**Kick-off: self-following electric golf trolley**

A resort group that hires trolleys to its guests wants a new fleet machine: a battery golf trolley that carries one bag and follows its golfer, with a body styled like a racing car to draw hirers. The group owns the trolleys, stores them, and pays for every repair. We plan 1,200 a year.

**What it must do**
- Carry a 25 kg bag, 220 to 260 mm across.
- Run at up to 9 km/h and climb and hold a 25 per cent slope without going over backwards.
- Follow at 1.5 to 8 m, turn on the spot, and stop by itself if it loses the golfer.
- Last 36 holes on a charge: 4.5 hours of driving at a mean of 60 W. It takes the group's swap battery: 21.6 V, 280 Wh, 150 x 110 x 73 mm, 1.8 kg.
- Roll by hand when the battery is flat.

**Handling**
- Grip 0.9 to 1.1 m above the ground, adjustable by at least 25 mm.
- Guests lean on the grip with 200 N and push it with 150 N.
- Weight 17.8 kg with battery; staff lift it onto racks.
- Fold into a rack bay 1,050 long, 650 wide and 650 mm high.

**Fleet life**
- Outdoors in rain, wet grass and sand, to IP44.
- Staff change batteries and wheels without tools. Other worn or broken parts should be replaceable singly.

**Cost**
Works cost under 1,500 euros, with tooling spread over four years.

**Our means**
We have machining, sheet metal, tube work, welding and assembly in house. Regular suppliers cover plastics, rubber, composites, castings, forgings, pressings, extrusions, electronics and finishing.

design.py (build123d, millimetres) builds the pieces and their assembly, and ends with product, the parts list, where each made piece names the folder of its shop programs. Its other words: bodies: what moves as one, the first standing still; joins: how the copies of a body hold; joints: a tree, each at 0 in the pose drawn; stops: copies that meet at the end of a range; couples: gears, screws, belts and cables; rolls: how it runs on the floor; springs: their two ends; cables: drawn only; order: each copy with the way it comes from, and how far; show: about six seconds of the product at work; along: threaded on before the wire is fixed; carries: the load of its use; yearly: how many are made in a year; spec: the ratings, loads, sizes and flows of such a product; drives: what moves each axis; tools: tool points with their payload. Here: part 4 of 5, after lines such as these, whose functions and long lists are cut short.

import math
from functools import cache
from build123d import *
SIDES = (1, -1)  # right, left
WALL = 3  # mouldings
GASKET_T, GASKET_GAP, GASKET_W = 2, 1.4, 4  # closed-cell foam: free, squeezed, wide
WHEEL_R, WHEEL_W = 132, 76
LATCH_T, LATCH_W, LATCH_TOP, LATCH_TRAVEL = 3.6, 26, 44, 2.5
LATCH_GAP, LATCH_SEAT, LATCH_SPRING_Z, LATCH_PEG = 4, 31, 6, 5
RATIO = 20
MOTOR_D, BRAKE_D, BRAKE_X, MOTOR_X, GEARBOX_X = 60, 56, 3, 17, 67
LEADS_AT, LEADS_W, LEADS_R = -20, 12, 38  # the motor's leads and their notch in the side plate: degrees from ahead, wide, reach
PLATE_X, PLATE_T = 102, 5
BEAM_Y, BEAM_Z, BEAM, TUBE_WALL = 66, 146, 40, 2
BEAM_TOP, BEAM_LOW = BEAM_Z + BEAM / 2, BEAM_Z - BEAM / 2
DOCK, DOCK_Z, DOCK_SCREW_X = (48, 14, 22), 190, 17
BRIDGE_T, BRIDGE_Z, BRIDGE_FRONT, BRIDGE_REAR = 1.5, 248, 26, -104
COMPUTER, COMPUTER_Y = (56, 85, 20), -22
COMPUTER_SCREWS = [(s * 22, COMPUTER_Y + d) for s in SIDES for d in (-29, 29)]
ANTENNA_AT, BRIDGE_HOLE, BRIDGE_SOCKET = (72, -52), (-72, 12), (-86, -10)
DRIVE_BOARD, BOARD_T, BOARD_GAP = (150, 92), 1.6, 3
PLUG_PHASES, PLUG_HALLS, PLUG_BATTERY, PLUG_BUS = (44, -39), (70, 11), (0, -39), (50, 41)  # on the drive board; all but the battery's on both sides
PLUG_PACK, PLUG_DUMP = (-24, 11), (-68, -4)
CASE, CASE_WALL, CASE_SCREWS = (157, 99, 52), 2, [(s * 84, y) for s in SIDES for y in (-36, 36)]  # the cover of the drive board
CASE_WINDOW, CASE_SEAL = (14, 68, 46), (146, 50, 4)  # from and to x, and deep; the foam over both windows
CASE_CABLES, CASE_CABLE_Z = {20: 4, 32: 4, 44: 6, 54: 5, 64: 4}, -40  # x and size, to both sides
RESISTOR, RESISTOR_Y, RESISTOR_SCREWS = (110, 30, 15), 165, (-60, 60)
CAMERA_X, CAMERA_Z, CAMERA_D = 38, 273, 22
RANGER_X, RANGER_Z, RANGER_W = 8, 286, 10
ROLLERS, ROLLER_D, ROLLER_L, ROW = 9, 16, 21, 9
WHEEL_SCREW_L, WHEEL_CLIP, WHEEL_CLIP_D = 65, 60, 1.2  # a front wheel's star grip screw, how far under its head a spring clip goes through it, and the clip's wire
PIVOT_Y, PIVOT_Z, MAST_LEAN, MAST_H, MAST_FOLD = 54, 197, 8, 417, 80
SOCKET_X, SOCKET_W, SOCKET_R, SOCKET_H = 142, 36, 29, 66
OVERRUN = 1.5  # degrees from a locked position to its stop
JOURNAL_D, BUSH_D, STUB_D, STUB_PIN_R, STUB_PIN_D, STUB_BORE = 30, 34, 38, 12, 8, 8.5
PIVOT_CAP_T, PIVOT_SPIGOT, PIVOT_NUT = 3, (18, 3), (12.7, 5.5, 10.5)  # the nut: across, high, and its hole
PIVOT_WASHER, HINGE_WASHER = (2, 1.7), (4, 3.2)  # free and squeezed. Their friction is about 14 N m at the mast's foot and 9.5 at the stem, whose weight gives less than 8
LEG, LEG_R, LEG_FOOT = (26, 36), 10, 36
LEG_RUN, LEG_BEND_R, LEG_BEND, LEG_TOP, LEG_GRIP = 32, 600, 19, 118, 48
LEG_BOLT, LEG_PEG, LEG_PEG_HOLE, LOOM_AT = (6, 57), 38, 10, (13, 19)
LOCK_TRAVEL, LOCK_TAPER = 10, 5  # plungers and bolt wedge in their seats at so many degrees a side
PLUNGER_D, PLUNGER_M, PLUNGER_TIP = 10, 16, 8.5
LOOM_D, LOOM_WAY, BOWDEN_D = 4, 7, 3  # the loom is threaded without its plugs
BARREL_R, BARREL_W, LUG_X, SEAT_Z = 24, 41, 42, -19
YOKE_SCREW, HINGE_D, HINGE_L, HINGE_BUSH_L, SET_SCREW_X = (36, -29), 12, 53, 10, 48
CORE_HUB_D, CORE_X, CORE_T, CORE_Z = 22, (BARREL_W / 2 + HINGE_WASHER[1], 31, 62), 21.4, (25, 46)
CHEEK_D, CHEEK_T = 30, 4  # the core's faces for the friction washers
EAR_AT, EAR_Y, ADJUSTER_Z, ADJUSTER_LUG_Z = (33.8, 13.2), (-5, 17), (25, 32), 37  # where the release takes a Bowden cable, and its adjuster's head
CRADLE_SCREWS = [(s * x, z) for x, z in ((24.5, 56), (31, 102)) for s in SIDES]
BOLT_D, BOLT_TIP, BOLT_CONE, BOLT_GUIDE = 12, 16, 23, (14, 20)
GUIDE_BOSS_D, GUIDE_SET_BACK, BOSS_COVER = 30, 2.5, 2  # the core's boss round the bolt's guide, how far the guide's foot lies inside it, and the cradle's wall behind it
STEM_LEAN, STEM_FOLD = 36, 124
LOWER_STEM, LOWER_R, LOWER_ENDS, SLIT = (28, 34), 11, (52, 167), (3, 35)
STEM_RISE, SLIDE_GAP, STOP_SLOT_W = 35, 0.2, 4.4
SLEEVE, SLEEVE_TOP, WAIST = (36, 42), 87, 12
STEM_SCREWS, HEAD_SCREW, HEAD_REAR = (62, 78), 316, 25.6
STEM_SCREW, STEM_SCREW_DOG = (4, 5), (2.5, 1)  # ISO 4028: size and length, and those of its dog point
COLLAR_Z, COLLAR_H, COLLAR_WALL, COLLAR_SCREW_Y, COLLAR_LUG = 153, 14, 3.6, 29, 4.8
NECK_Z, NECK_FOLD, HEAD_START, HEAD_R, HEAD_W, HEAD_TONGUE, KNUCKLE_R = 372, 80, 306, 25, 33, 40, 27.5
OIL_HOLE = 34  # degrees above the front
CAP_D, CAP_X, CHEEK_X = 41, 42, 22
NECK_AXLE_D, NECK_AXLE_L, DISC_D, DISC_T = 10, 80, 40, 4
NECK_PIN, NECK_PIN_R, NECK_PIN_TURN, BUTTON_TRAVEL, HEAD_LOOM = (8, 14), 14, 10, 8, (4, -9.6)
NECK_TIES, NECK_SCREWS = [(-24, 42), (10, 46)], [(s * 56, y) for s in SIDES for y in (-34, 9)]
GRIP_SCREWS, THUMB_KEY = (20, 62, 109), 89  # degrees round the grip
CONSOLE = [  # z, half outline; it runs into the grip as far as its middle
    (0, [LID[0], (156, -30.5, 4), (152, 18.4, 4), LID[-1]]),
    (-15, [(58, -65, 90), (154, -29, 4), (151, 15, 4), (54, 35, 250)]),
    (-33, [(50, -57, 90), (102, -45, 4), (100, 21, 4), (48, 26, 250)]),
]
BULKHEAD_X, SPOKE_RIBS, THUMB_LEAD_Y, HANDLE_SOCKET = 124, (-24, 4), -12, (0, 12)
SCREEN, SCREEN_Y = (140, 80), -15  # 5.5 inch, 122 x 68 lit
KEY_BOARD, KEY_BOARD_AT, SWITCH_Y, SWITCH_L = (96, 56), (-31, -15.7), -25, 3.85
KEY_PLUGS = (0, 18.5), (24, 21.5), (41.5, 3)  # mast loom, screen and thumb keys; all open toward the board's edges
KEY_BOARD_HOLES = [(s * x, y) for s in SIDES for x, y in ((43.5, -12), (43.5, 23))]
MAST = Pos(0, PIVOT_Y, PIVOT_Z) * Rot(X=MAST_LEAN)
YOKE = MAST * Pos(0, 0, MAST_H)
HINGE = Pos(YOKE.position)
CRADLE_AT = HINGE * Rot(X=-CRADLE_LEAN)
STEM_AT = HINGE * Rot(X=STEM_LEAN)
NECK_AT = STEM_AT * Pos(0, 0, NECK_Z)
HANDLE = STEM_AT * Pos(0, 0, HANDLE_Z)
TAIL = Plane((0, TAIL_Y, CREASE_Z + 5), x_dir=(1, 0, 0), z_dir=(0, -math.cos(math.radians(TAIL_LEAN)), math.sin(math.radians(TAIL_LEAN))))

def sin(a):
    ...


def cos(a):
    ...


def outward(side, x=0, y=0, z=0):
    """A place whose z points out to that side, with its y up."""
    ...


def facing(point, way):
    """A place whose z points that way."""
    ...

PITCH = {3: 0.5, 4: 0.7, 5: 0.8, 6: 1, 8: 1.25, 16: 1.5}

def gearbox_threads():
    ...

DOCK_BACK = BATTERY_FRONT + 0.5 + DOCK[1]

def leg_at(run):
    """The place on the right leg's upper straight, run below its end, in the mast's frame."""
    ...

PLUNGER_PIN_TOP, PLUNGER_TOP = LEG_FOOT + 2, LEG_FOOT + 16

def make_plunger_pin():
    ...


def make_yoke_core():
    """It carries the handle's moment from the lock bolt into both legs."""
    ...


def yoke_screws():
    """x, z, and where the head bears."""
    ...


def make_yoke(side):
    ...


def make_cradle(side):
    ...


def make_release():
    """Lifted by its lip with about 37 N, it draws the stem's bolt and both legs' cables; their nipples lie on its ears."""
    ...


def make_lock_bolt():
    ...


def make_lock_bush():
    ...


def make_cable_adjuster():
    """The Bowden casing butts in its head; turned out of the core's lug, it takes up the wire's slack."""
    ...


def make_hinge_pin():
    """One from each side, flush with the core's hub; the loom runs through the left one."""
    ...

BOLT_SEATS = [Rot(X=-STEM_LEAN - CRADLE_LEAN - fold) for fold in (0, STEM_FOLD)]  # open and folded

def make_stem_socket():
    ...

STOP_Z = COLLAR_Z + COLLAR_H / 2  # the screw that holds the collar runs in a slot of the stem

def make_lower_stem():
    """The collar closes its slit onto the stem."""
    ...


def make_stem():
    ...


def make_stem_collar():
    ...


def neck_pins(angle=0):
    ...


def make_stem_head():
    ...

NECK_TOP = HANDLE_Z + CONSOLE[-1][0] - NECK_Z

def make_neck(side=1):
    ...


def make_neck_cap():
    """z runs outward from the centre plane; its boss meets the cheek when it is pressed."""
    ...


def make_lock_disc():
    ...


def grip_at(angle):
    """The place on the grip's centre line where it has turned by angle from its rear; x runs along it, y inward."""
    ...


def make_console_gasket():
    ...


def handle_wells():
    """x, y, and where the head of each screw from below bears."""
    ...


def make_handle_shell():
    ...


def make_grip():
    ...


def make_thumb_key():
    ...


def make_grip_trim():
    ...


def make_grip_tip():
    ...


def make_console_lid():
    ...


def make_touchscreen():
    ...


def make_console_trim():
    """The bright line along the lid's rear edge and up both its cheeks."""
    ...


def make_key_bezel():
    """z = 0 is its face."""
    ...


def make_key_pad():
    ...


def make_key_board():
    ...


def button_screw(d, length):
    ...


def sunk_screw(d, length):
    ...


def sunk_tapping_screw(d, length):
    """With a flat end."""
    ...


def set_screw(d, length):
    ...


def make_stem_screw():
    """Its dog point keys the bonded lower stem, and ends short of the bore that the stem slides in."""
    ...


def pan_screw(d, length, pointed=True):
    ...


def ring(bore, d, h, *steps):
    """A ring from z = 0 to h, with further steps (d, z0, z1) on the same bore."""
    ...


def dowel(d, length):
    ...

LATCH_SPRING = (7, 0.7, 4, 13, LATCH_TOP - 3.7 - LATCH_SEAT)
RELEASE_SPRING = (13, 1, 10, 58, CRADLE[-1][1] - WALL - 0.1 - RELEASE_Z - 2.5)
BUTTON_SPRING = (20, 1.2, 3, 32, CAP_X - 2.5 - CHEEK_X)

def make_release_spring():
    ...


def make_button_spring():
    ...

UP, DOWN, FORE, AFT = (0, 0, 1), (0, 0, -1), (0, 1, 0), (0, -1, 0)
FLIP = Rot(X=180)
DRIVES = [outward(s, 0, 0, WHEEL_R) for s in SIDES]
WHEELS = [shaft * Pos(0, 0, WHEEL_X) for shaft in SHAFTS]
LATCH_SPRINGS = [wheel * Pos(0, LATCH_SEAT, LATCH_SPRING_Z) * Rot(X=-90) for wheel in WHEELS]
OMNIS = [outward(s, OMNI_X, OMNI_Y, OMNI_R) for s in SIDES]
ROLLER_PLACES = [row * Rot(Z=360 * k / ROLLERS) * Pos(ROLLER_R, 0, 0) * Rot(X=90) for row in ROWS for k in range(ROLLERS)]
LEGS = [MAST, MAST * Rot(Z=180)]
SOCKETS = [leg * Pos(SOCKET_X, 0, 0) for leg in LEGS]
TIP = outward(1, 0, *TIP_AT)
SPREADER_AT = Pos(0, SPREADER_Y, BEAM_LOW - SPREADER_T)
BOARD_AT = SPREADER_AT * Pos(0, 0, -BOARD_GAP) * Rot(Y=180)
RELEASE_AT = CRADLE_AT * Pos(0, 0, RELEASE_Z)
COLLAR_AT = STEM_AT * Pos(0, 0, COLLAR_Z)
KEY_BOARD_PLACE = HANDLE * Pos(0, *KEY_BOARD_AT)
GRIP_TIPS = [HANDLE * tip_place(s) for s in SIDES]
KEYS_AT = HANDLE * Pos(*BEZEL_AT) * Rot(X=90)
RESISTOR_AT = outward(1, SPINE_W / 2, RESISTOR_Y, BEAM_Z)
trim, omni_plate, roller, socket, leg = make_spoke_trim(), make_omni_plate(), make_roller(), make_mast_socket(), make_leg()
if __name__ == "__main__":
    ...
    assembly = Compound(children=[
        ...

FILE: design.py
        *[at * make_plunger_pin() for at in SOCKETS],  # Plunger pin
        *[at * leg for at in LEGS],  # Leg
        *[at * outward(1, SOCKET_W / 2, *LEG_BOLT) * sunk_screw(5, 35) for at in SOCKETS],  # Leg screw
        YOKE * make_yoke_core(),  # Yoke core-1
        CRADLE_AT * Pos(0, 0, CORE_Z[0] + GUIDE_SET_BACK) * ring(BOLT_D, *BOLT_GUIDE),  # Bolt guide-1
        *[CRADLE_AT * Pos(s * EAR_AT[0], EAR_AT[1]) * make_cable_adjuster() for s in SIDES],  # Cable adjuster
        *[YOKE * outward(s, CORE_X[0] - HINGE_WASHER[0]) * ring(HINGE_D + 0.2, CHEEK_D, HINGE_WASHER[0]) for s in SIDES],  # Stem friction washer
        *[YOKE * facing((s * SET_SCREW_X, HINGE_D / 2 + 5, 0), FORE) * set_screw(5, 5) for s in SIDES],  # Hinge set screw
        YOKE * make_yoke(1),  # Yoke front-1
        YOKE * make_yoke(-1),  # Yoke rear-1
        *[YOKE * facing((x, seat, z), FORE) * pan_screw(4.2, 32) for x, z, seat in yoke_screws()[:2]],  # Yoke leg screw
        *[YOKE * facing((x, seat, z), FORE) * pan_screw(4.2, 13) for x, z, seat in yoke_screws()[2:]],  # Yoke screw
        *[YOKE * outward(s, CORE_X[2] - HINGE_L / 2) * make_hinge_pin() for s in SIDES],  # Hinge pin
        CRADLE_AT * make_cradle(1),  # Cradle front-1
        CRADLE_AT * make_cradle(-1),  # Cradle rear-1
        *[CRADLE_AT * facing((x, 3, z), FORE) * pan_screw(3.5, 13) for x, z in CRADLE_SCREWS],  # Cradle screw
        RELEASE_AT * make_release(),  # Release-1
        CRADLE_AT * make_lock_bolt(),  # Lock bolt-1
        RELEASE_AT * Pos(0, 0, 2.5) * button_screw(5, 12),  # Lock bolt screw-1
        RELEASE_AT * Pos(0, 0, 2.5) * make_release_spring(),  # Release spring-1
        STEM_AT * make_stem_socket(),  # Stem socket-1
        *[STEM_AT * outward(s, BARREL_W / 2 - HINGE_BUSH_L) * ring(HINGE_D, HINGE_D + 2, HINGE_BUSH_L) for s in SIDES],  # Hinge bush
        *[STEM_AT * seat * make_lock_bush() for seat in BOLT_SEATS],  # Lock bush
        STEM_AT * make_lower_stem(),  # Lower stem-1
        STEM_AT * make_stem(),  # Stem-1
        *[STEM_AT * facing((0, -SLEEVE[1] / 2, z), AFT) * make_stem_screw() for z in STEM_SCREWS],  # Stem screw
        STEM_AT * facing((0, -HEAD_REAR, HEAD_SCREW), AFT) * sunk_screw(5, 45),  # Head screw-1
        NECK_AT * Rot(X=OIL_HOLE - 90) * Pos(0, 0, HEAD_R) * sunk_screw(4, 8),  # Oil hole screw-1
        COLLAR_AT * make_stem_collar(),  # Stem collar-1
        COLLAR_AT * outward(-1, COLLAR_LUG, COLLAR_SCREW_Y, COLLAR_H / 2) * button_screw(4, 20),  # Collar screw-1
        COLLAR_AT * outward(1, COLLAR_LUG, COLLAR_SCREW_Y, COLLAR_H / 2) * ring(4, 8, 5.2, (16, 5.2, 9.2)),  # Collar nut-1
        STEM_AT * outward(-1, LOWER_STEM[0] / 2 + COLLAR_WALL, 0, STOP_Z) * sunk_tapping_screw(4.2, 9.5),  # Stem stop screw-1
        NECK_AT * make_stem_head(),  # Stem head-1
        NECK_AT * make_neck(1),  # Right neck half-1
        NECK_AT * make_neck(-1),  # Left neck half-1
        *[NECK_AT * outward(-1, 3, y, z) * pan_screw(4.2, 13) for y, z in NECK_TIES],  # Neck tie screw
        NECK_AT * outward(1, -NECK_AXLE_L / 2) * dowel(NECK_AXLE_D, NECK_AXLE_L),  # Neck axle-1
        NECK_AT * outward(1, -CHEEK_X - DISC_T) * Rot(Z=NECK_PIN_TURN) * make_lock_disc(),  # Lock disc-1
        *[NECK_AT * outward(1, -CHEEK_X - DISC_T, y, z) * dowel(*NECK_PIN) for y, z in neck_pins()],  # Lock pin
        *[NECK_AT * outward(s) * make_neck_cap() for s in SIDES],  # Neck cap
        NECK_AT * outward(1, CHEEK_X) * make_button_spring(),  # Button spring-1
        HANDLE * make_handle_shell(),  # Handle shell-1
        *[HANDLE * Pos(x, y, CONSOLE[-1][0] + WALL) * pan_screw(4.2, 13) for x, y in NECK_SCREWS],  # Neck screw
        KEY_BOARD_PLACE * make_key_board(),  # Key board-1
        *[KEY_BOARD_PLACE * Pos(x, y, BOARD_T) * pan_screw(2.9, 9.5) for x, y in KEY_BOARD_HOLES],  # Key board screw
        HANDLE * make_grip(),  # Grip-1
        HANDLE * make_grip_trim(),  # Grip trim-1

        *[HANDLE * grip_at(s * THUMB_KEY) * make_thumb_key() for s in SIDES],  # Thumb key
        *[at * make_grip_tip() for at in GRIP_TIPS],  # Grip tip
        HANDLE * make_console_lid(),  # Console lid-1
        HANDLE * Pos(0, 0, -GASKET_T) * make_console_gasket(),  # Console gasket-1
        HANDLE * Pos(0, SCREEN_Y, WALL - 1.2) * make_touchscreen(),  # Touchscreen-1
        HANDLE * make_console_trim(),  # Console trim-1
        KEYS_AT * make_key_bezel(),  # Key bezel-1
        KEYS_AT * make_key_pad(),  # Key pad-1
        *[HANDLE * Pos(x, y, z) * FLIP * pan_screw(3.5, 13) for x, y, z in handle_wells()],  # Handle screw
    ])


def copies(name, *numbers):
    """Names of copies: the numbers given, or ranges (first, last)."""
    return [f"{name}-{k}" for n in numbers for k in (range(n[0], n[1] + 1) if isinstance(n, tuple) else [n])]


def sided(name, side, each=1):
    """The copies on the right (0) or on the left (1)."""
    return copies(name, (side * each + 1, (side + 1) * each))


def spot(place, x=0, y=0, z=0):
    return [round(v, 3) for v in (place * Pos(x, y, z)).position]


def way(place, x=0, y=0, z=0):
    return [round(v, 6) for v in (place * Pos(x, y, z)).position - place.position]


def put(names, direction=None, travel=40, **more):
    return {"put": [names] if isinstance(names, str) else names, **({"from": list(direction), "travel": travel} if direction else {}), **more}


def group(name, *steps):
    return {"group": name, "steps": list(steps)}


def made(name, material, finish, **more):
    return name, {"folder": name.lower().replace(" ", "_").replace("-", "_"), "material": material, "finish": finish, **more}


def bought(name, what, **more):
    return name, {"bought": what, **more}


def tapped(d, *holes, male=False):
    return [{"male": male, "d": d, "pitch": PITCH[d], "from": list(a), "to": list(b)} for a, b in holes]


def locked(name, size):
    """Machine screws carry a nylon patch (DIN 267-28), unless a lock nut or a hand holds them."""
    return " with thread lock patch" if size.startswith(("ISO7380", "ISO4762", "ISO7045", "ISO10642", "ISO4026")) and name not in ("Spoiler screw", "Fork bolt", "Collar screw") else ""


SILVER, BLACK, GREY, DARK, RED = "#b4b6ba paint", "#1c1d20 plastic", "#3a3c40 plastic", "#3a3c40 paint", "#d0203a plastic"
# The yoke's core and the stem's socket are heat treated to T6, the other castings are used as cast; steel or bronze bushes spread the locks' loads in them
NYLON, SHEET, TUBE, BAR, CASTING = "PA6-GF30", "aluminium 5052-H32", "aluminium 6063-T6", "aluminium 6061-T6", "aluminium A356"
STAINLESS, PLATE_STEEL, HARD_STEEL = "stainless steel 303", "stainless steel 304", "stainless steel 420"
GALVANISED, STRUCTURAL = "galvanised steel DX51D", "structural steel S355"
MOTOR = "brushless motor 21.6 V 130 W (250 W peak) 3600 rpm, with Hall encoder, thermistor and 1.3 N m spring brake (coil 8 W, lifts from 16 V)"
GEARBOX = f"planetary gearbox {RATIO}:1, two stages, size 60, 25 N m"
PLUNGER = "index plunger M16x1.5, stainless, hardened taper pin 10, stroke 10, spring 5 to 9 N, with PTFE-lined Bowden cable 3"
SCREW, FLAKE = "TAPPING 4.2x13", "black zinc flake"
DARK_SCREWS = ("Drive plate screw", "Yoke leg screw", "Cradle screw", "Handle screw", "Flange screw", "Gearbox screw", "Spoiler screw", "Spoiler nut", "Collar screw", "Collar nut", "Axle bolt",
               "Omni screw", "Omni nut", "Pivot cap screw", "Leg screw", "Head screw", "Wing screw", "Fork bolt", "Fork nut")

PIECES = dict([
    *[made(n, BAR, "black paint") for n in ("Crossmember", "Rear crossmember", "Spine", "Pylon", "Receiver", "Receiver post", "Gusset", "Side plate")],
    *[made(n, SHEET, "black paint") for n in ("Right strut", "Left strut")],
    *[made(n, SHEET, "aluminium") for n in ("Battery tray", "Heat spreader")],
    made("Bridge", GALVANISED, "zinc steel"), *[made(n, STRUCTURAL, "black paint") for n in ("Front axle", "Anti-tip arm", "Anti-tip fork")],
    made("Drive plate", PLATE_STEEL, "black paint"), made("Lock disc", PLATE_STEEL, "stainless steel"),
    *[made(n, STAINLESS, "stainless steel") for n in ("Wheel shaft", "Hinge pin", "Anti-tip axle")], *[made(n, HARD_STEEL, "stainless steel") for n in ("Pivot stub", "Lock bolt")],
    *[made(n, BAR, "black anodised aluminium") for n in ("Omni cap", "Pivot cap", "Spacer")],
    *[made(n, CASTING, "black paint") for n in ("Axle housing", "Yoke core")], *[made(n, CASTING, DARK) for n in ("Mast socket", "Stem socket", "Stem head")],
    made("Leg", TUBE, "aluminium"), *[made(n, BAR, "aluminium") for n in ("Lower stem", "Stem")],
    *[made(n, "ABS", SILVER) for n in ("Nose shell", "Right side pod", "Left side pod")],
    *[made(n, "ASA", BLACK) for n in ("Canopy", "Spoiler", "Spoiler slat", "Tub", "Console lid", "Controller cover")], *[made(n, "PC", BLACK) for n in ("Front wing", "Wing flap")],
    *[made(n, "ASA", "#2c2e32 plastic") for n in ("Rear deck", "Rear cover", "Sensor pod")],
    made("Neck cap", "ASA", GREY),
    *[made(n, NYLON, GREY) for n in ("Yoke front", "Yoke rear", "Cradle front", "Cradle rear", "Right neck half", "Left neck half", "Handle shell", "Grip")],
    *[made(n, NYLON, BLACK) for n in ("Rear wheel", "Omni plate", "Stem collar")],
    *[made(n, "ABS", "chrome") for n in ("Spoke trim", "Grip trim", "Grip tip", "Console trim", "Key bezel")],
    *[made(n, "acetal (POM)", RED) for n in ("Wheel latch", "Release")],
    made("Tyre", "rubber EPDM", "#3c3d40 rubber"), made("Roller", "TPU", "#8d9298 plastic"), made("Anti-tip wheel", "TPU", GREY), made("Key pad", "rubber EPDM", "#4a4c50 rubber"),
    *[made(n, "foam", "black rubber") for n in ("Vent filter", "Controller gasket", "Cable seal", "Console gasket")],
    *[made(n, "acrylic", "clear") for n in ("Camera window", "Ranging window")],
    *[made(n, PLATE_STEEL, "stainless steel") for n in ("Latch spring", "Release spring", "Button spring")],
    *[made(n, "FR4", "green") for n in ("Drive board", "Key board")],
    bought("Gearbox", GEARBOX, material="steel", finish="steel", grams=460, threads=[tapped(d, ends)[0] for d, *ends in gearbox_threads()]),
    bought("Gearbox sun", GEARBOX, material="steel", finish="steel", grams=14),
    bought("Gearbox carrier", GEARBOX, material="steel", finish="steel", grams=230), bought("Motor stator", MOTOR, material="steel", finish="black paint", grams=520),
    bought("Motor rotor", MOTOR, material="steel", finish="steel", grams=210), bought("Motor brake", MOTOR, material="steel", finish="zinc steel", grams=200),
    bought("Battery", "lithium-ion battery 21.6 V 13 Ah 280 Wh (6S5P) with protection board, fuse, thermistor and on/off key", material="PC-ABS", finish=BLACK, grams=1800),
    bought("Battery dock", "battery blade connector, 4 poles, 40 A", material="PA6", finish=BLACK, grams=30, threads=tapped(4, *[((s * DOCK_SCREW_X, 0, 0), (s * DOCK_SCREW_X, -9, 0)) for s in SIDES])),
    bought("Vision computer", "vision computer module 5 V 10 W with inertial sensor, Bluetooth and CAN, in its heat sink", material="aluminium", finish="black paint", grams=170,
           threads=tapped(3, *[((x, y - COMPUTER_Y, 0), (x, y - COMPUTER_Y, 7)) for x, y in COMPUTER_SCREWS])),
    bought("Camera", "camera module 5 V 0.6 W, M12 lens", material="aluminium", finish="black paint", grams=18, threads=tapped(3, *[((d, 0, 0), (d, 0, 7)) for d in (-9, 9)])),
    bought("Range sensor", "time-of-flight range sensor 5 V 0.4 W", material="PC", finish=BLACK, grams=6),
    bought("GNSS receiver", "GNSS receiver with patch antenna 5 V 0.3 W", material="ABS", finish=BLACK, grams=22),
    bought("UWB radio", "UWB radio module with two antennas 5 V 0.6 W", material="ABS", finish=BLACK, grams=14),
    bought("Touchscreen", "5.5 inch touchscreen module 5 V 2 W, serial", material="glass", finish="#23262b paint", grams=130),
    bought("Thumb key", "sealed push key 22 x 9, 5 V 50 mA", material="PC", finish=SILVER, grams=4),
    bought("Thermal pad", "self-adhesive thermal pad 128 x 20 x 3.5 (squeezed to 3), silicone-free, 3 W/mK", material="rubber", finish="#7f93b0 rubber", grams=20),
    bought("Plunger body", PLUNGER, material="stainless steel", finish="stainless steel", grams=36, threads=tapped(PLUNGER_M, ((0, 0, LEG_FOOT), (0, 0, BUSH_D / 2 + 0.2)), male=True)),
    bought("Plunger pin", PLUNGER, material="stainless steel", finish="stainless steel", grams=19),
    bought("Spring button", "snap button, V spring, 6 mm", material="spring steel", finish="stainless steel", grams=5, flexible=True),
    bought("Circlip", "circlip DIN 472 32 x 1.2", material="spring steel", finish="blackened steel", grams=2, flexible=True),
    bought("Shaft seal", "shaft seal 15 x 35 x 7 NBR", material="rubber NBR", finish="black rubber", grams=8),
    bought("Pivot bush", "wrapped plain bush 30 x 34 x 10, PTFE lined", material="bronze", finish="bronze", grams=16),
    bought("Hinge bush", "wrapped plain bush 12 x 14 x 10, PTFE lined", material="bronze", finish="bronze", grams=3.3),
    bought("Bolt guide", "wrapped plain bush 12 x 14 x 20, PTFE lined", material="bronze", finish="bronze", grams=6.6),
    bought("Hub bush", "sintered bronze bush ISO 2795, 15 x 19 x 25, oil filled", material="sintered bronze", finish="bronze", grams=18),
    bought("Roller bush", "bronze bush 3 x 4.5 x 21", material="bronze", finish="bronze", grams=1.5),
    bought("Lock bush", "taper locating bush for a pin of 12, 16 x 9, hardened stainless", material="stainless steel", finish="stainless steel", grams=7),
    bought("Mast friction washer", "friction washer 30.2 x 38 x 2, nitrile cork", material="rubber NBR", finish="black rubber", grams=0.7),
    bought("Stem friction washer", "friction washer 12.2 x 30 x 4, nitrile cork, self-adhesive", material="rubber NBR", finish="black rubber", grams=2),
    bought("Cable adjuster", "Bowden cable adjuster M4, for casing 3, with thread lock patch", material="brass", finish="nickel", grams=2.5, threads=tapped(4, ((0, 0, ADJUSTER_Z[1]), (0, 0, CORE_Z[1])), male=True)),
    bought("Pivot nut", "self-clinching nut M8, stainless", material="stainless steel", finish="stainless steel", grams=4, threads=tapped(8, ((0, 0, PIVOT_NUT[1]), (0, 0, -1.4)))),
    bought("Loom socket", "panel socket M8, 5 poles, 3 A, keyed, IP67, with lead", material="brass", finish="nickel", grams=4, threads=[{"male": True, "d": 8, "pitch": 1, "from": [0, 0, 0], "to": [0, 0, 9]}]),
    bought("Braking resistor", "braking resistor 4.7 ohm 100 W, aluminium housed, IP65, with thermal switch", material="aluminium", finish="aluminium", grams=120),
    bought("Strap pouch", "two bag straps with hooks and buckles, one with a stirrup for the bag's foot, in a self-adhesive pouch", material="fabric", finish="black rubber", grams=150),
    *[bought(n, what, material="stainless steel", finish="stainless steel", grams=g) for n, what, g in (
        ("Stub pin", "slotted spring pin ISO 8752, 8 x 16, stainless", 3.6), ("Drive pin", "hardened dowel pin ISO 8734, 5 x 28, stainless C1", 4.3),
        ("Roller pin", "hardened dowel pin ISO 8734, 3 x 30, stainless C1", 1.6), ("Omni pin", "slotted spring pin ISO 8752, 3.5 x 28, stainless", 1.4))],
    bought("Stem stop screw", "countersunk tapping screw ISO 7050 ST4.2 x 9.5, form F", material="steel", finish=FLAKE, grams=0.9,
           threads=[{"male": True, "d": 4.2, "pitch": -1.4, "from": [0, 0, -2.4], "to": [0, 0, -9.5]}]),
    bought("Stem screw", "set screw with dog point ISO 4028 M4x5, with thread lock patch", material="steel", finish=FLAKE, grams=0.3,
           threads=tapped(STEM_SCREW[0], ((0, 0, 0), (0, 0, STEM_SCREW_DOG[1] - STEM_SCREW[1])), male=True)),
    bought("Stub bolt", "star grip screw M8x65, stainless, with plastic grip 40 across, drilled 1.4 for a spring clip", material="stainless steel", finish=BLACK, grams=45,
           threads=tapped(8, ((0, 0, 0), (0, 0, -WHEEL_SCREW_L)), male=True)),
    bought("Stub nut", "hexagon weld nut M8", material="steel", finish="black paint", grams=6, threads=tapped(8, ((0, 0, 0), (0, 0, 6.5)))),
    bought("Stub clip", "spring cotter for a bolt of 8, wire 1.2, stainless", material="spring steel", finish="stainless steel", grams=0.5, flexible=True),
    bought("Battery thumb screw", "knurled thumb screw DIN 464 M5x10", material="stainless steel", finish="stainless steel", grams=15, threads=tapped(5, ((0, 0, 0), (0, 0, -10)), male=True)),
    bought("Pod grommet", "rubber grommet, bore 4, for a hole of 7 in a wall of 2", material="rubber EPDM", finish="black rubber", grams=0.3),
    bought("Tube plug", "ribbed tube plug 30 x 40, LDPE", material="LDPE", finish=BLACK, grams=4),
    bought("Arm plug", "ribbed tube plug 20 x 20, LDPE", material="LDPE", finish=BLACK, grams=1.5),
    bought("Fork spacer", "spacer 5.3 x 10 x 7", material="aluminium", finish="black anodised aluminium", grams=1),
    bought("Loom liner", "edge grommet strip for a plate of 5, self-adhesive", material="rubber EPDM", finish="black rubber", grams=1),
    bought("Board spacer", "spacer 3.2 x 6 x 3", material="brass", finish="brass", grams=0.5),
    *[bought(f"Wheel bearing {n} ring", "BEARING 6002") for n in ("inner", "outer")], *[bought(f"Omni bearing {n} ring", "BEARING 608") for n in ("inner", "outer")],
    *[bought(n, SCREW, finish=FLAKE) for n in ("Tray screw", "Spreader screw", "Resistor screw", "Nose screw", "Nose tip screw", "Canopy screw", "Tub screw", "Yoke screw", "Neck tie screw", "Neck screw")],
    *[bought(n, what + locked(n, what), finish=FLAKE if n in DARK_SCREWS else "stainless steel") for what, names in {
        "TAPPING 4.2x32": ("Yoke leg screw",), "TAPPING 4.2x38": ("Pod screw",), "TAPPING 3.5x13": ("Cradle screw", "Handle screw"), "TAPPING 2.9x9.5": ("Key board screw",),
        "ISO7380 M5x16": ("Gearbox screw",), "ISO7380 M5x12": ("Flange screw", "Lock bolt screw"), "ISO7380 M5x10": ("Strut screw",), "ISO7380 M4x8": ("Dock screw", "Deck screw"),
        "ISO7380 M4x10": ("Bridge screw",), "ISO7380 M5x8": ("Wing screw",), "ISO7380 M5x50": ("Fork bolt",),
        "ISO7380 M4x12": ("Spoiler screw", "Drive plate screw"), "ISO7380 M4x20": ("Collar screw",), "ISO7380 M8x20": ("Axle bolt",), "ISO4762 M3x30": ("Omni screw",), "ISO4762 M4x60": ("Motor screw",),
        "ISO7045 M3x6": ("Computer screw", "Camera screw"), "ISO7045 M3x8": ("Board screw", "Controller screw"), "ISO10642 M8x70": ("Pivot cap screw",), "ISO10642 M5x35": ("Leg screw",),
        "ISO10642 M5x45": ("Head screw",), "ISO10642 M4x8": ("Oil hole screw",), "ISO4026 M5x5": ("Hinge set screw",),
        "ISO10511 M4": ("Spoiler nut",), "ISO7040 M5": ("Fork nut",), "ISO4035 M8x1": ("Loom socket nut",),
        "ISO4032 M3": ("Omni nut",), "DIN466 M4": ("Collar nut",), "CLINCH M5": ("Clinch nut",), "CLINCH M4": ("Deck nut", "Bridge nut"),
        "ISO2338 8x14": ("Lock pin",), "ISO2338 10x80": ("Neck axle",),
        "DIN6799 6": ("Axle clip",), "MAGNET 15x3": ("Cover magnet",),
    }.items() for n in names],
])

BODIES = {
    "frame": [],
    "anti-tip wheel": ["Anti-tip wheel-1"],
    "mast": [*[c for n in ("Mast socket", "Plunger body", "Leg", "Leg screw", "Yoke leg screw", "Yoke screw", "Hinge pin", "Hinge set screw", "Stem friction washer", "Cable adjuster") for c in copies(n, 1, 2)],
             *copies("Pivot bush", (1, 4)), "Yoke core-1", "Bolt guide-1", "Yoke front-1", "Yoke rear-1", "Cradle front-1", "Cradle rear-1", *copies("Cradle screw", (1, 4)), "Release spring-1"],
    "release": ["Release-1", "Lock bolt-1", "Lock bolt screw-1"],
    "stem": ["Stem socket-1", *[c for n in ("Hinge bush", "Lock bush", "Stem screw") for c in copies(n, 1, 2)], "Lower stem-1", "Stem collar-1", "Collar screw-1", "Collar nut-1", "Stem stop screw-1"],
    "upper stem": ["Stem-1", "Stem head-1", "Head screw-1", "Oil hole screw-1"],
    "handle": ["Right neck half-1", "Left neck half-1", *copies("Neck tie screw", 1, 2), "Button spring-1", "Handle shell-1", *copies("Neck screw", (1, 4)), "Key board-1", *copies("Key board screw", (1, 4)),
               "Grip-1", "Grip trim-1", *copies("Thumb key", 1, 2), *copies("Grip tip", 1, 2), "Console lid-1", "Touchscreen-1", "Console trim-1", "Key bezel-1", "Key pad-1", *copies("Handle screw", (1, len(handle_wells()))),
               "Console gasket-1", "Loom socket-2", "Loom socket nut-2"],
    "neck button": ["Neck axle-1", "Lock disc-1", *copies("Lock pin", 1, 2), *copies("Neck cap", 1, 2)],
}
# The rear wheels also slide out to freewheel and come off their shafts, and the anti-tip arm pulls out; these are not listed as joints
UNLOCKED = {"release": LOCK_TRAVEL, "neck button": BUTTON_TRAVEL}
JOINTS = [
    {"name": "anti-tip wheel", "type": "hinge", "on": "frame", "moves": "anti-tip wheel", "at": spot(TIP), "axis": [-1, 0, 0]},
    {"name": "mast", "type": "hinge", "on": "frame", "moves": "mast", "at": spot(MAST), "axis": [-1, 0, 0], "range": [-OVERRUN, MAST_FOLD + OVERRUN], "after": {"release": LOCK_TRAVEL}, "holds_by": ["Plunger pin-1", "Pivot stub-1"]},
    {"name": "release", "type": "slide", "on": "mast", "moves": "release", "at": spot(RELEASE_AT), "axis": way(CRADLE_AT, z=1), "range": [0, LOCK_TRAVEL]},
    {"name": "stem", "type": "hinge", "on": "mast", "moves": "stem", "at": spot(HINGE), "axis": [1, 0, 0], "range": [-OVERRUN, STEM_FOLD + OVERRUN], "after": {**UNLOCKED, "mast": MAST_FOLD, "neck": NECK_FOLD},
     "holds_by": ["Lock bolt-1", "Lock bush-1"]},
    {"name": "handle height", "type": "slide", "on": "stem", "moves": "upper stem", "at": spot(COLLAR_AT), "axis": way(STEM_AT, z=1), "range": [0, STEM_RISE], "holds_by": ["Lower stem-1", "Stem-1"]},
    {"name": "neck", "type": "hinge", "on": "upper stem", "moves": "handle", "at": spot(NECK_AT), "axis": [-1, 0, 0], "range": [0, NECK_FOLD], "after": {"neck button": BUTTON_TRAVEL}, "holds_by": ["Lock pin-1", "Stem head-1"]},
    {"name": "neck button", "type": "slide", "on": "handle", "moves": "neck button", "at": spot(NECK_AT), "axis": [-1, 0, 0], "range": [0, BUTTON_TRAVEL]},
]
STOPS = [{"joint": joint, "at": at, "between": list(between)} for joint, at, *between in (
    ("mast", -OVERRUN, "Mast socket-1", "Side plate-1"), ("mast", MAST_FOLD + OVERRUN, "Mast socket-1", "Side plate-1"),
    ("stem", -OVERRUN, "Stem socket-1", "Cradle rear-1"), ("stem", STEM_FOLD + OVERRUN, "Stem socket-1", "Yoke rear-1"),
    ("handle height", 0, "Stem-1", "Stem stop screw-1"), ("handle height", STEM_RISE, "Stem-1", "Stem stop screw-1"),
    ("neck", 0, "Right neck half-1", "Stem head-1"), ("neck", NECK_FOLD, "Right neck half-1", "Stem head-1"), ("release", 0, "Lock bolt-1", "Lock bush-1"), ("release", LOCK_TRAVEL, "Release-1", "Cradle front-1"),
    ("neck button", 0, "Lock disc-1", "Left neck half-1"), ("neck button", BUTTON_TRAVEL, "Neck cap-1", "Right neck half-1"))]
SPRINGS = [
    {"copy": "Release spring-1", "from": ["release", spot(RELEASE_AT, z=2.5)], "to": ["mast", spot(RELEASE_AT, z=2.5 + RELEASE_SPRING[-1])]},
    {"copy": "Button spring-1", "from": ["handle", spot(NECK_AT, CHEEK_X)], "to": ["neck button", spot(NECK_AT, CHEEK_X + BUTTON_SPRING[-1])]},
]
JOINS = [
    *[["Crossmember-1", c, "weld"] for c in ("Spine-1", "Receiver post-1", "Side plate-1", "Side plate-2")], ["Spine-1", "Pylon-1", "weld"],  # TIG
    *[["Rear crossmember-1", c, "weld"] for c in copies("Side plate", 1, 2)], ["Receiver post-1", "Receiver-1", "weld"], *[["Gusset-1", c, "weld"] for c in ("Receiver-1", "Receiver post-1")],
    *[[f"Leg-{k}", c, "glue"] for k in (1, 2) for c in ("Yoke core-1", f"Mast socket-{k}")], ["Lower stem-1", "Stem socket-1", "glue"], ["Stem-1", "Stem head-1", "glue"],  # structural epoxy
    ["Tube plug-1", "Spine-1", "press"], ["Arm plug-1", "Anti-tip arm-1", "press"], ["Loom liner-1", "Side plate-2", "glue"], ["Strap pouch-1", "Side plate-1", "glue"],
    ["Clinch nut-1", "Battery tray-1", "press"], *[[c, "Bridge-1", "press"] for c in (*copies("Deck nut", 1, 2), *copies("Bridge nut", (1, 4)))],
    *[[c, "Bridge-1", "glue"] for c in ("Range sensor-1", "GNSS receiver-1", "UWB radio-1")], ["Touchscreen-1", "Console lid-1", "glue"], ["Thermal pad-1", "Heat spreader-1", "glue"],  # foam tape
    ["Controller gasket-1", "Heat spreader-1", "glue"], ["Cable seal-1", "Controller cover-1", "glue"], ["Console gasket-1", "Console lid-1", "glue"],  # self-adhesive
    ["Sensor pod-1", "Rear deck-1", "glue"], *[[c, "Sensor pod-1", "glue"] for n in ("Camera window", "Ranging window") for c in copies(n, 1, 2)],
    *[[c, "Rear cover-1", "glue"] for c in copies("Cover magnet", 1, 2)], *[[c, "Bridge-1", "magnet"] for c in copies("Cover magnet", 1, 2)],
    *[join for k, pod in enumerate(("Right side pod-1", "Left side pod-1"), 1) for join in ([f"Vent filter-{k}", pod, "glue"], [f"Pod grommet-{k}", "Spine-1", "snap"], [f"Pod grommet-{k}", pod, "press"])],
    ["Spoiler slat-1", "Spoiler-1", "glue"], *[[c, "Front wing-1", "glue"] for c in copies("Wing flap", 1, 2)],  # solvent cement
    ["Spring button-1", "Anti-tip arm-1", "snap"], ["Spring button-1", "Receiver-1", "snap"], ["Axle clip-1", "Anti-tip axle-1", "snap"],
    *[join for k in (1, 2) for join in ([f"Stub nut-{k}", "Front axle-1", "weld"], [f"Stub clip-{k}", f"Stub bolt-{k}", "snap"])],
    ["Bolt guide-1", "Yoke core-1", "press"], *[[c, "Yoke core-1", "glue"] for c in copies("Stem friction washer", 1, 2)],
    *[[c, "Stem socket-1", "press"] for n in ("Hinge bush", "Lock bush") for c in copies(n, 1, 2)], ["Stem collar-1", "Lower stem-1", "clamp"],
    *[[c, "Lock disc-1", "press"] for c in ("Neck axle-1", *copies("Lock pin", 1, 2))], *[[c, "Neck axle-1", "glue"] for c in copies("Neck cap", 1, 2)],
    *[[c, "Grip-1", "glue"] for c in ("Handle shell-1", "Grip trim-1", *copies("Thumb key", 1, 2), *copies("Grip tip", 1, 2))], ["Console trim-1", "Console lid-1", "glue"],
    ["Key pad-1", "Key bezel-1", "glue"], ["Key bezel-1", "Handle shell-1", "glue"],  # the pad round its rim only
]
COUPLES, DRIVE_LIST, DRIVE_STEPS, OMNI_STEPS, LEG_STEPS, WHEEL_STEPS = [], [], [], [], [], []

for k, (s, name) in enumerate(zip(SIDES, ("right", "left"))):
    one = lambda piece: f"{piece}-{k + 1}"
    out, inward, wheel_at, omni_at = (s, 0, 0), (-s, 0, 0), WHEELS[k], OMNIS[k]
    bearings = [[f"Wheel bearing {n} ring-{2 * k + i}" for n in ("inner", "outer")] for i in (1, 2)]
    omni_bearings = [[f"Omni bearing {n} ring-{2 * k + i}" for n in ("inner", "outer")] for i in (1, 2)]
    plates, caps, rollers, pins = sided("Omni plate", k, 4), sided("Omni cap", k, 2), sided("Roller", k, 2 * ROLLERS), sided("Roller pin", k, 2 * ROLLERS)
    bushes, omni_pins, washers = sided("Roller bush", k, 2 * ROLLERS), sided("Omni pin", k, 3), sided("Mast friction washer", k, 2)
    BODIES[f"{name} wheel"] = [*map(one, ("Wheel shaft", "Drive pin", "Gearbox carrier", "Rear wheel", "Hub bush", "Tyre", "Spoke trim", "Drive plate", "Latch spring")), *sided("Drive plate screw", k, 4), *[b[0] for b in bearings]]
    BODIES |= {f"{name} rotor": [one("Motor rotor"), one("Gearbox sun")], f"{name} latch": [one("Wheel latch")], f"{name} mast lock": [one("Plunger pin")]}
    BODIES[f"{name} omni wheel"] = [*plates, *pins, *omni_pins, *sided("Omni screw", k, 3), *sided("Omni nut", k, 3), *[b[1] for b in omni_bearings]]
    JOINTS += [
        {"name": f"{name} wheel", "type": "hinge", "on": "frame", "moves": f"{name} wheel", "at": spot(wheel_at), "axis": [-1, 0, 0]},
        {"name": f"{name} rotor", "type": "hinge", "on": "frame", "moves": f"{name} rotor", "at": spot(DRIVES[k], z=GEARBOX_X), "axis": [-1, 0, 0]},
        {"name": f"{name} latch", "type": "slide", "on": f"{name} wheel", "moves": f"{name} latch", "at": spot(wheel_at), "axis": way(wheel_at, y=-1), "range": [0, LATCH_TRAVEL]},
        {"name": f"{name} omni wheel", "type": "hinge", "on": "frame", "moves": f"{name} omni wheel", "at": spot(omni_at), "axis": [-1, 0, 0]},
        {"name": f"{name} mast lock", "type": "slide", "on": "mast", "moves": f"{name} mast lock", "at": spot(SOCKETS[k]), "axis": way(MAST, z=1), "range": [0, LOCK_TRAVEL]},
    ]
    for i, (roller_name, bush, place) in enumerate(zip(rollers, bushes, ROLLER_PLACES[2 * ROLLERS * k:]), 1):
        BODIES[f"{name} roller {i}"] = [roller_name, bush]
        JOINS.append([bush, roller_name, "press"])
        JOINTS.append({"name": f"{name} roller {i}", "type": "hinge", "on": f"{name} omni wheel", "moves": f"{name} roller {i}", "at": spot(place), "axis": way(place, z=1)})
    STOPS += [{"joint": f"{name} latch", "at": at, "between": [one("Wheel latch"), one(other)]} for at, other in ((0, "Wheel shaft"), (LATCH_TRAVEL, "Rear wheel"))]
    SPRINGS.append({"copy": one("Latch spring"), "from": [f"{name} wheel", spot(LATCH_SPRINGS[k])], "to": [f"{name} latch", spot(LATCH_SPRINGS[k], z=LATCH_SPRING[-1])]})
    COUPLES += [{"follows": f"{name} rotor", "drive": f"{name} wheel", "ratio": RATIO, "between": [one("Gearbox sun"), one("Gearbox carrier")], "unit": True},
                {"follows": f"{name} mast lock", "drive": "release", "ratio": 1, "cable": True}]
    # 130 W rated and 250 W peak at 180 rpm (9 km/h), less a tenth in the gears
    DRIVE_LIST.append({"joint": f"{name} wheel", "by": [one("Motor stator"), one("Motor rotor")], "rated": 6.2, "peak": 11.9, "speed": 1080, "brake": True})
    JOINS += [[one("Gearbox sun"), one("Motor rotor"), "glue"], [one("Drive pin"), one("Wheel shaft"), "press"], *[[b[0], one("Wheel shaft"), "press"] for b in bearings], [one("Circlip"), one("Axle housing"), "snap"], [one("Shaft seal"), one("Axle housing"), "press"],
              [one("Tyre"), one("Rear wheel"), "glue"], [one("Spoke trim"), one("Rear wheel"), "glue"], [omni_bearings[0][1], plates[0], "press"], [omni_bearings[1][1], plates[3], "press"],
              *[[c, one("Mast socket"), "press"] for c in sided("Pivot bush", k, 2)], *[[c, one(held), "press"] for c in sided("Stub pin", k, 2) for held in ("Pivot stub", "Side plate")],
              [one("Pivot nut"), one("Side plate"), "press"], [one("Hub bush"), one("Rear wheel"), "press"], *[[c, held, "press"] for c in omni_pins for held in plates]]
    DRIVE_STEPS += [
        group(f"{name} shaft", put(one("Wheel shaft")), put(bearings[0], inward), put(bearings[1], out, 70)),
        group(f"{name} gearmotor", put([*map(one, ("Gearbox", "Gearbox carrier", "Gearbox sun"))]), put([*map(one, ("Motor stator", "Motor rotor", "Motor brake"))], inward), put(sided("Motor screw", k, 4), inward, 70)),
        group(f"{name} drive", put(one("Axle housing")), put(f"@{name} shaft", out, 110), put(one("Circlip"), out, 60), put(one("Shaft seal"), out, 60), put(one("Drive pin"), way(wheel_at, x=1)),
              put(f"@{name} gearmotor", inward), put(sided("Gearbox screw", k, 4), out)),
        group(f"{name} stub", put(one("Pivot stub")), put(sided("Stub pin", k, 2), inward, 25)), put(f"@{name} stub", out), put(f"@{name} drive", out, 120), put(sided("Flange screw", k, 4), out),
    ]
    OMNI_STEPS += [
        *[group(f"{name} roller {i}", put(roller_name), put(bush, way(place, z=1), 30), put(pin, way(place, z=1), 35))
          for i, (roller_name, bush, pin, place) in enumerate(zip(rollers, bushes, pins, ROLLER_PLACES[2 * ROLLERS * k:]), 1)],
        group(f"{name} omni wheel", put(plates[3]), put([f"@{name} roller {i + 1}" for i in range(ROLLERS, 2 * ROLLERS)], out), put(plates[2], out), put(plates[1], out),
              put([f"@{name} roller {i + 1}" for i in range(ROLLERS)], out), put(plates[0], out), put(omni_pins, out), put(sided("Omni nut", k, 3), inward), put(sided("Omni screw", k, 3), out),
              put(omni_bearings[1], inward), put(one("Spacer"), out), put(omni_bearings[0], out), put(caps[0], out), put(one("Stub bolt"), out, 70), put(caps[1], inward)),
        put(f"@{name} omni wheel", out), put(one("Stub clip"), way(omni_at, x=1), 30),
    ]
    LEG_STEPS += [
        group(f"{name} socket", put(one("Mast socket")), *[put(c, d) for c, d in zip(sided("Pivot bush", k, 2), (out, inward))]),
        put(washers[0], out, 50), put(f"@{name} socket", out, 65), put(washers[1], out), put(one("Pivot cap"), out), put(one("Pivot cap screw"), out, 80),
        put([one("Plunger body"), one("Plunger pin")], way(MAST, z=1), 70),
    ]
    WHEEL_STEPS += [
        put(one("Drive plate"), out, 60), put(one("Wheel latch"), path=[way(wheel_at, y=0.25 - LATCH_TRAVEL), way(wheel_at, z=60)]),
        group(f"{name} wheel", put(one("Rear wheel")), put(one("Hub bush"), inward), put(one("Latch spring"), path=[way(wheel_at, y=LATCH_PEG + 0.5), way(wheel_at, z=-30)]), put(one("Tyre"), out, 90)),
        put(f"@{name} wheel", out, 60), put(sided("Drive plate screw", k, 4), out, 60), put(one("Spoke trim"), out, 60),
    ]

RIGHT, LEFT, STEM_UP, STEM_DOWN = (1, 0, 0), (-1, 0, 0), way(STEM_AT, z=1), way(STEM_AT, z=-1)
ORDER = [
    put("Crossmember-1"), put("Spine-1", FORE), put("Receiver post-1", DOWN), put("Receiver-1", DOWN), put("Gusset-1", AFT, 120), put("Pylon-1", DOWN),
    group("right plate", put("Side plate-1"), put("Pivot nut-1", LEFT)), put("@right plate", RIGHT), put("Rear crossmember-1", LEFT),
    group("left plate", put("Side plate-2"), put("Pivot nut-2", RIGHT)), put("@left plate", LEFT), put("Tube plug-1", FORE), put("Loom liner-1", LEFT),
    *DRIVE_STEPS,
    put("Strap pouch-1", LEFT), put("Braking resistor-1", RIGHT), put(copies("Resistor screw", 1, 2), RIGHT),
    group("battery tray", put("Battery tray-1"), put("Clinch nut-1", DOWN), put("Battery dock-1", AFT), put(copies("Dock screw", 1, 2), FORE)),
    put("@battery tray", UP, 100), put(copies("Tray screw", (1, 4)), UP),
    group("controller", put("Heat spreader-1"), put(["Thermal pad-1", "Controller gasket-1", *copies("Board spacer", (1, 6))], DOWN), put("Drive board-1", DOWN), put(copies("Board screw", (1, 6)), DOWN)),
    put("@controller", DOWN, 80), put(copies("Spreader screw", 1, 2), DOWN),
    group("sensor bridge", put("Bridge-1"), put([*copies("Deck nut", 1, 2), "Loom socket-1"], DOWN), put("Loom socket nut-1", UP), put(sided("Bridge nut", 0, 2), LEFT), put(sided("Bridge nut", 1, 2), RIGHT),
          put([*copies("Camera", 1, 2), "Range sensor-1"], AFT), put(copies("Camera screw", (1, 4)), FORE, 15),
          put(["Vision computer-1", "GNSS receiver-1", "UWB radio-1"], UP), put(copies("Computer screw", (1, 4)), DOWN)),
    put("@sensor bridge", UP), put(sided("Bridge screw", 0, 2), RIGHT), put(sided("Bridge screw", 1, 2), LEFT),
    group("controller cover", put("Controller cover-1"), put("Cable seal-1", AFT)), put("@controller cover", DOWN, 60), put(copies("Controller screw", (1, 4)), DOWN, 60),
    put("Rear deck-1", UP, 160), put(copies("Deck screw", 1, 2), UP, 60),
    group("sensor pod", put("Sensor pod-1"), put([c for n in ("Camera window", "Ranging window") for c in copies(n, 1, 2)], tuple(TAIL.z_dir))), put("@sensor pod", tuple(TAIL.z_dir)),
    put("Nose shell-1", UP, 160), put(copies("Nose screw", 1, 2), UP, 120), put(copies("Nose screw", 3, 4), DOWN, 80),
    *[step for k, name, out, inward in ((1, "Right", RIGHT, LEFT), (2, "Left", LEFT, RIGHT)) for step in (
        put(f"Pod grommet-{k}", out, 100), group(f"{name} pod", put(f"{name} side pod-1"), put(f"Vent filter-{k}", inward)), put(f"@{name} pod", out, 120), put(f"Pod screw-{k}", out, 60))],
    put("Canopy-1", UP), put(copies("Canopy screw", 1, 2), UP),
    put("Tub-1", DOWN, 120), put(copies("Tub screw", (1, 4)), DOWN, 90),
    group("front axle", put("Front axle-1"), put("Stub nut-1", LEFT, 20), put("Stub nut-2", RIGHT, 20)), put("@front axle", DOWN), put([*copies("Axle bolt", 1, 2), "Nose tip screw-1"], DOWN, 50),
    *OMNI_STEPS,
    group("front wing", put("Front wing-1"), put(copies("Wing flap", 1, 2), UP)), put("@front wing", DOWN, 60), put(copies("Wing screw", (1, 4)), DOWN),
    put(["Right strut-1", "Left strut-1"], UP, 70), put(sided("Strut screw", 0, 2), RIGHT), put(sided("Strut screw", 1, 2), LEFT),
    put("Spoiler-1", UP), put(copies("Spoiler screw", (1, 4)), UP), put(copies("Spoiler nut", (1, 4)), DOWN, 12), put("Spoiler slat-1", UP),
    *LEG_STEPS,
    group("wishbone", put("Yoke core-1"), put("Bolt guide-1", way(CRADLE_AT, z=1)), put(copies("Cable adjuster", 1, 2), path=[way(CRADLE_AT, z=-13), way(CRADLE_AT, y=30)]),
          put("Stem friction washer-1", path=[[-10, 0, 0], way(CRADLE_AT, z=-40)]), put("Stem friction washer-2", path=[[10, 0, 0], way(CRADLE_AT, z=-40)]),
          *[put(f"Leg-{k}", way(at * leg_at(0), z=-1)) for k, at in enumerate(LEGS, 1)]),
    put("@wishbone", way(MAST, z=1)), put("Leg screw-1", RIGHT), put("Leg screw-2", LEFT),
    group("upper stem", put("Stem-1"), put("Stem head-1", STEM_UP, 50), put("Head screw-1", way(STEM_AT, y=-1), 50), put("Oil hole screw-1", way(STEM_AT, 0, cos(OIL_HOLE), sin(OIL_HOLE)))),
    group("stem", put("Stem socket-1"), put("Hinge bush-1", RIGHT), put("Hinge bush-2", LEFT), *[put(f"Lock bush-{k}", way(STEM_AT * seat, z=1), 20) for k, seat in enumerate(BOLT_SEATS, 1)],
          put("Lower stem-1", STEM_UP, 50), put(copies("Stem screw", 1, 2), way(STEM_AT, y=-1)), put("Stem collar-1", STEM_UP), put("@upper stem", STEM_UP, 130),
          put(["Stem stop screw-1", "Collar screw-1"], LEFT), put("Collar nut-1", RIGHT)),
    group("release", put("Release-1"), put("Lock bolt-1", way(CRADLE_AT, z=-1)), put("Lock bolt screw-1", way(CRADLE_AT, z=1), 50), put("Release spring-1", way(CRADLE_AT, z=1), 50)),
    put("@release", way(CRADLE_AT, z=1)), put("Cradle rear-1", way(CRADLE_AT, y=-1)), put("Cradle front-1", way(CRADLE_AT, y=1)), put(copies("Cradle screw", (1, 4)), way(CRADLE_AT, y=1)),
    put("@stem", way(CRADLE_AT, z=-1), 50), put("Hinge pin-1", RIGHT, 70), put("Hinge pin-2", LEFT, 70), put(copies("Hinge set screw", 1, 2), way(MAST, y=1), 15),
    put("Yoke rear-1", way(MAST, y=-1), 50), put("Yoke front-1", way(MAST, y=1), 50),
    put([*copies("Yoke leg screw", 1, 2), *copies("Yoke screw", 1, 2)], way(MAST, y=1)),
    put("Right neck half-1", RIGHT), put("Left neck half-1", LEFT), put(copies("Neck tie screw", 1, 2), LEFT, 60),
    group("neck lock", put("Neck axle-1"), put("Lock disc-1", LEFT), put(copies("Lock pin", 1, 2), RIGHT), put("Neck cap-2", LEFT)),
    put("@neck lock", LEFT, 90), put("Button spring-1", RIGHT), put("Neck cap-1", RIGHT),
    group("handle shell", put("Handle shell-1"), put("Loom socket-2", STEM_DOWN), put("Loom socket nut-2", STEM_UP)),
    put("@handle shell", STEM_UP), put(copies("Neck screw", (1, 4)), STEM_UP), put("Key board-1", STEM_UP), put(copies("Key board screw", (1, 4)), STEM_UP),
    group("grip", put("Grip-1"), put([*copies("Thumb key", 1, 2), "Grip trim-1"], STEM_UP)), put("@grip", STEM_UP), *[put(f"Grip tip-{k + 1}", way(at, z=1), 20) for k, at in enumerate(GRIP_TIPS)],
    group("keys", put("Key bezel-1"), put("Key pad-1", way(HANDLE, y=1))), put("@keys", way(HANDLE, y=-1), 30),
    group("console lid", put("Console lid-1"), put(["Touchscreen-1", "Console trim-1"], STEM_UP), put("Console gasket-1", STEM_DOWN)), put("@console lid", STEM_UP), put(copies("Handle screw", (1, len(handle_wells()))), STEM_DOWN),
    group("anti-tip unit", put("Anti-tip arm-1"), put("Arm plug-1", AFT), put("Anti-tip fork-1", UP), put(copies("Fork spacer", (1, 4)), DOWN), put(copies("Fork bolt", 1, 2), RIGHT, 60), put(copies("Fork nut", 1, 2), LEFT),
          put("Spring button-1", FORE, 70), put("Anti-tip wheel-1", AFT, 60), put("Anti-tip axle-1", RIGHT, 50), put("Axle clip-1", AFT, 15)),
    put("@anti-tip unit", AFT, 80),
    put("Battery-1", AFT, 220), put("Battery thumb screw-1", UP, 15),
    group("rear cover", put("Rear cover-1"), put(copies("Cover magnet", 1, 2), FORE)), put("@rear cover", AFT, 150),
    *WHEEL_STEPS,
]


def cable(d, colour, *runs):
    """Runs are (body, place, points)."""
    stations = [(body, Vector(spot(place, *p))) for body, place, points in runs for p in points]
    ahead = lambda i: (stations[min(i + 1, len(stations) - 1)][1] - stations[max(i - 1, 0)][1]).normalized()
    return {"d": d, "finish": f"{colour} rubber", "through": [[body, list(p), [round(v, 3) for v in ahead(i)]] for i, (body, p) in enumerate(stations)]}


def plug(at, side=1, dx=0):
    """Up onto a plug of the drive board, from below."""
    x, y, z = spot(BOARD_AT, -side * at[0] - dx, at[1], BOARD_T)
    return [(x, y, z - 20), (x, y, z - 6), (x, y, z)]


def gland(x):
    """Forward through the foam on the controller's cover."""
    _, y, z = spot(SPREADER_AT, 0, -CASE[1] / 2, CASE_CABLE_Z)
    return [(x, y - CASE_SEAL[2] - 1, z), (x, y + CASE_WALL, z)]


def drop(x):
    """Down between crossmember and heat spreader, and through a drip loop into the controller."""
    y = BEAM_Y + BEAM / 2 + 6
    return [(x, y, BEAM_Z), (x, y - 1, BEAM_LOW - 3), (x, y - 11, 102), (x, y - 10, 88), *gland(x)]


def up_leg(side, x, y):
    """Points inside a leg, x and y off its middle, in the mast's frame."""
    bend = [(SOCKET_X - LEG_BEND_R + (LEG_BEND_R + x) * cos(a), y, LEG_FOOT + LEG_RUN + (LEG_BEND_R + x) * sin(a)) for a in (4, 10, 16)]
    return [(side * px, py, pz) for px, py, pz in bend + [spot(leg_at(run), x, y) for run in (90, LEG_PEG, 15, 0)]]


def coil(first, last):
    """Quarter turns of the loom's slack in the stem."""
    return [(6 * cos(90 * k), 6 * sin(90 * k), 115 + 10.25 * k) for k in range(first, last + 1)]


def bowden(side):
    """From a plunger's cap to its adjuster, in bends of 30 radius or more."""
    x, y = EAR_AT
    return [("mast", MAST, [(side * SOCKET_X, 0, PLUNGER_TOP), (side * SOCKET_X, 0, LEG_BOLT[1] + 8), *up_leg(side, -7.5, 7)]),
            ("mast", YOKE, [(side * 56, 8, -29.7), (side * 46, 11.3, -15.7), (side * 37.5, 17, -2.6)]), ("mast", CRADLE_AT, [(side * x, y, ADJUSTER_Z[0] - 2), (side * x, y, ADJUSTER_Z[1] - 2)])]


HERE = Location()
LEAD_Y, LEAD_Z = MOTOR_D / 2 * cos(LEADS_AT), WHEEL_R + MOTOR_D / 2 * sin(LEADS_AT)
KEY_PLUG_Z = KEY_BOARD_AT[1] + BOARD_T + 2.5
# Rails. 21.6 V, 29 A peak: battery with its on/off key, dock, 30 A fuse on the drive board, then both bridges (14 A peak each), both brake outputs (0.45 A, each behind a fuse of 0.75 A)
# and the braking resistor, which a comparator switches in above 26.4 V (5.6 A, 150 W); the board then slows the trolley, so that the resistor's mean stays under 100 W. The dock's third cable brings the pack's thermistor and data line.
# 12 V, 0.3 A: converter on the drive board, for the gate drivers. 5 V, 3 A: converter on the drive board, for Hall sensors, computer, cameras, radios and, by the mast loom, the console.
# Each motor takes its phases by one cable, and its Hall sensors, thermistor and brake by another. The computer serves cameras, range sensor, GNSS and UWB, and talks CAN.
# The console feeds a run line in the mast loom. The stop key, a broken wire or a loose plug drops it; a latch on the drive board then shuts all gate drivers and lets both brakes fall in,
# whatever the controller does, until it is armed again. The key board serves keys, thumb keys and screen.
# The mast loom is threaded bare; then an angled, field-wireable M8 plug (5 poles, 3 A, 12 across) is fitted to each end.
# It has a loop of slack at the mast's foot and in the neck, twists in the stem's hinge, and is coiled in the stem.
CABLES = [
    *[cable(4, colour, ("frame", HERE, [(s * 3.6, DOCK_BACK, DOCK_Z + 2), (s * 4.5, DOCK_BACK + 12, DOCK_Z + 1), (s * 13, 107, 183), (s * 21, 101, 167), *drop(s * 20), (s * 12, 112, 87), *plug(PLUG_BATTERY, 1, s * 3.6)]))
      for s, colour in ((-1, "red"), (1, "black"))],
    cable(4, "grey", ("frame", HERE, [(0, DOCK_BACK, DOCK_Z - 4), (1, DOCK_BACK + 9, DOCK_Z - 5), (14, 101, 177), (29, 96, 168), *drop(32), (30, 130, 82), (25, 155, 85), *plug(PLUG_PACK, -1)])),
    cable(5, "black", ("frame", HERE, [spot(RESISTOR_AT, -RESISTOR[0] / 2, 9, 10), (30, 101, 160), (46, 95, 160), *drop(54), (56, 120, 84), (65, 141, 88), *plug(PLUG_DUMP, -1)])),
    *[cable(6, "black", ("frame", HERE, [(s * 44, LEAD_Y, LEAD_Z), (s * 44, 48, 110), (s * 44, 74, 89), *gland(s * 44), *plug(PLUG_PHASES, s)])) for s in SIDES],
    *[cable(4, "grey", ("frame", HERE, [(s * 24, LEAD_Y, LEAD_Z), (s * 26, 42, 110), (s * 36, 58, 84), (s * 58, 78, 79), *gland(s * 64), (s * 68, 140, 79), (s * 70, 157, 85), *plug(PLUG_HALLS, s)])) for s in SIDES],

    cable(5, "grey", ("frame", HERE, [(-COMPUTER[0] / 2, BRIDGE_HOLE[1], 258), (-54, BRIDGE_HOLE[1], 264), (BRIDGE_HOLE[0] + 3, BRIDGE_HOLE[1], BRIDGE_Z), (-68, 30, 222), (-62, 80, 188), *drop(-54), (-54, 140, 81), (-51, 182, 84),
                                      *plug(PLUG_BUS, -1)])),
    cable(4, "grey", ("frame", HERE, [(*BRIDGE_SOCKET, BRIDGE_Z + 9), (-84, -5, 267), (-79, 7, 266), (BRIDGE_HOLE[0] - 4, BRIDGE_HOLE[1] + 2, BRIDGE_Z), (-72, 36, 226), (-60, 80, 200), (-36, 94, 174), *drop(-32),
                                      (-20, 130, 80), (38, 180, 82), *plug(PLUG_BUS, 1)])),
    *[cable(3, "black", ("frame", HERE, [(s * 14, COMPUTER_Y - COMPUTER[1] / 2, 257), (s * 24, -80, 264), (s * CAMERA_X, -94, CAMERA_Z), (s * CAMERA_X, BRIDGE_REAR, CAMERA_Z)])) for s in SIDES],
    cable(2, "black", ("frame", HERE, [(0, COMPUTER_Y - COMPUTER[1] / 2, 257), (0, -90, 268), (0, BRIDGE_REAR, RANGER_Z - 16), (0, BRIDGE_REAR - 6, RANGER_Z - 12), (0, BRIDGE_REAR - 7, RANGER_Z - 5)])),
    *[cable(2, "black", ("frame", HERE, [(s * COMPUTER[0] / 2, -46, 256), (s * 44, -48, 258), (s * (ANTENNA_AT[0] - 14), ANTENNA_AT[1], 255)])) for s in SIDES],
    cable(LOOM_D, "black", ("frame", HERE, [(*BRIDGE_SOCKET, BRIDGE_Z + 5), (*BRIDGE_SOCKET, 222), (-84, 2, 192), (-80, 32, 184), (-80, 56, 202)]),
          ("mast", MAST, [(12 - PLATE_X, *LOOM_AT), (-PLATE_X, *LOOM_AT), (-SOCKET_X + 27, *LOOM_AT), (-SOCKET_X + 17, LOOM_AT[0], 22), (-SOCKET_X + 5, 12.5, LEG_FOOT - 1), (-SOCKET_X + 1, 11, 54), *up_leg(-1, 7.5, 0)]),
          ("mast", YOKE, [(-73.5, 0, -22), (-69.8, 0, -8.1), (-65.4, 0, -2.2), (-58.5, 0, 0), (-CORE_X[1], 0, 0)]),
          ("stem", STEM_AT, [(-12, 0, 0), (-3.5, 0, 3.5), (0, 0, 12), (0, 0, 40), (0, 0, 90), *coil(0, 4)]), ("upper stem", STEM_AT, [*coil(5, 15), (6, -5, HEAD_SCREW - 24), (6, -7, HEAD_SCREW)]),
          ("upper stem", NECK_AT, [(*HEAD_LOOM, -24), (*HEAD_LOOM, 0), (*HEAD_LOOM, HEAD_R)]),
          ("handle", NECK_AT, [(5, -8, 46), (14, -20, 66), (2, -34, 80), (-16, -20, 76), (-10, 4, 78), (*HANDLE_SOCKET, NECK_TOP - 14), (*HANDLE_SOCKET, NECK_TOP + 5)])),
    cable(3, "grey", ("handle", HANDLE, [(*HANDLE_SOCKET, CONSOLE[-1][0] + 9), (0, 10, -16), (0, 2, KEY_PLUG_Z), (0, KEY_BOARD_AT[0] + KEY_PLUGS[0][1] + 4, KEY_PLUG_Z)])),
    cable(2, "black", ("handle", HANDLE, [(KEY_PLUGS[1][0], KEY_BOARD_AT[0] + KEY_PLUGS[1][1] + 3, KEY_PLUG_Z), (24, 5, KEY_PLUG_Z), (24, 12, -9), (24, 14, WALL - 7.2)])),
    *[cable(1.5, "black", ("handle", HANDLE, [(s * (KEY_PLUGS[2][0] + 3), KEY_BOARD_AT[0] + KEY_PLUGS[2][1], KEY_PLUG_Z), (s * 70, -25, -11), (s * 104, -13, -4), *[(s * (BULKHEAD_X + d), THUMB_LEAD_Y, -2.1) for d in (-4, 4)],
                                               (s * 146, -13, -4), spot(grip_at(s * THUMB_KEY), z=5)])) for s in SIDES],
    *[cable(BOWDEN_D, "black", *bowden(s)) for s in SIDES],  # the Bowden casings, and their wires
    *[cable(1.2, "grey", (f"{name} mast lock", MAST, [(s * SOCKET_X, 0, PLUNGER_PIN_TOP)]), *bowden(s), ("mast", CRADLE_AT, [(s * EAR_AT[0], EAR_AT[1], CORE_Z[1])]), ("release", RELEASE_AT, [(s * EAR_AT[0], EAR_AT[1], 4)]))
      for s, name in zip(SIDES, ("right", "left"))],
]
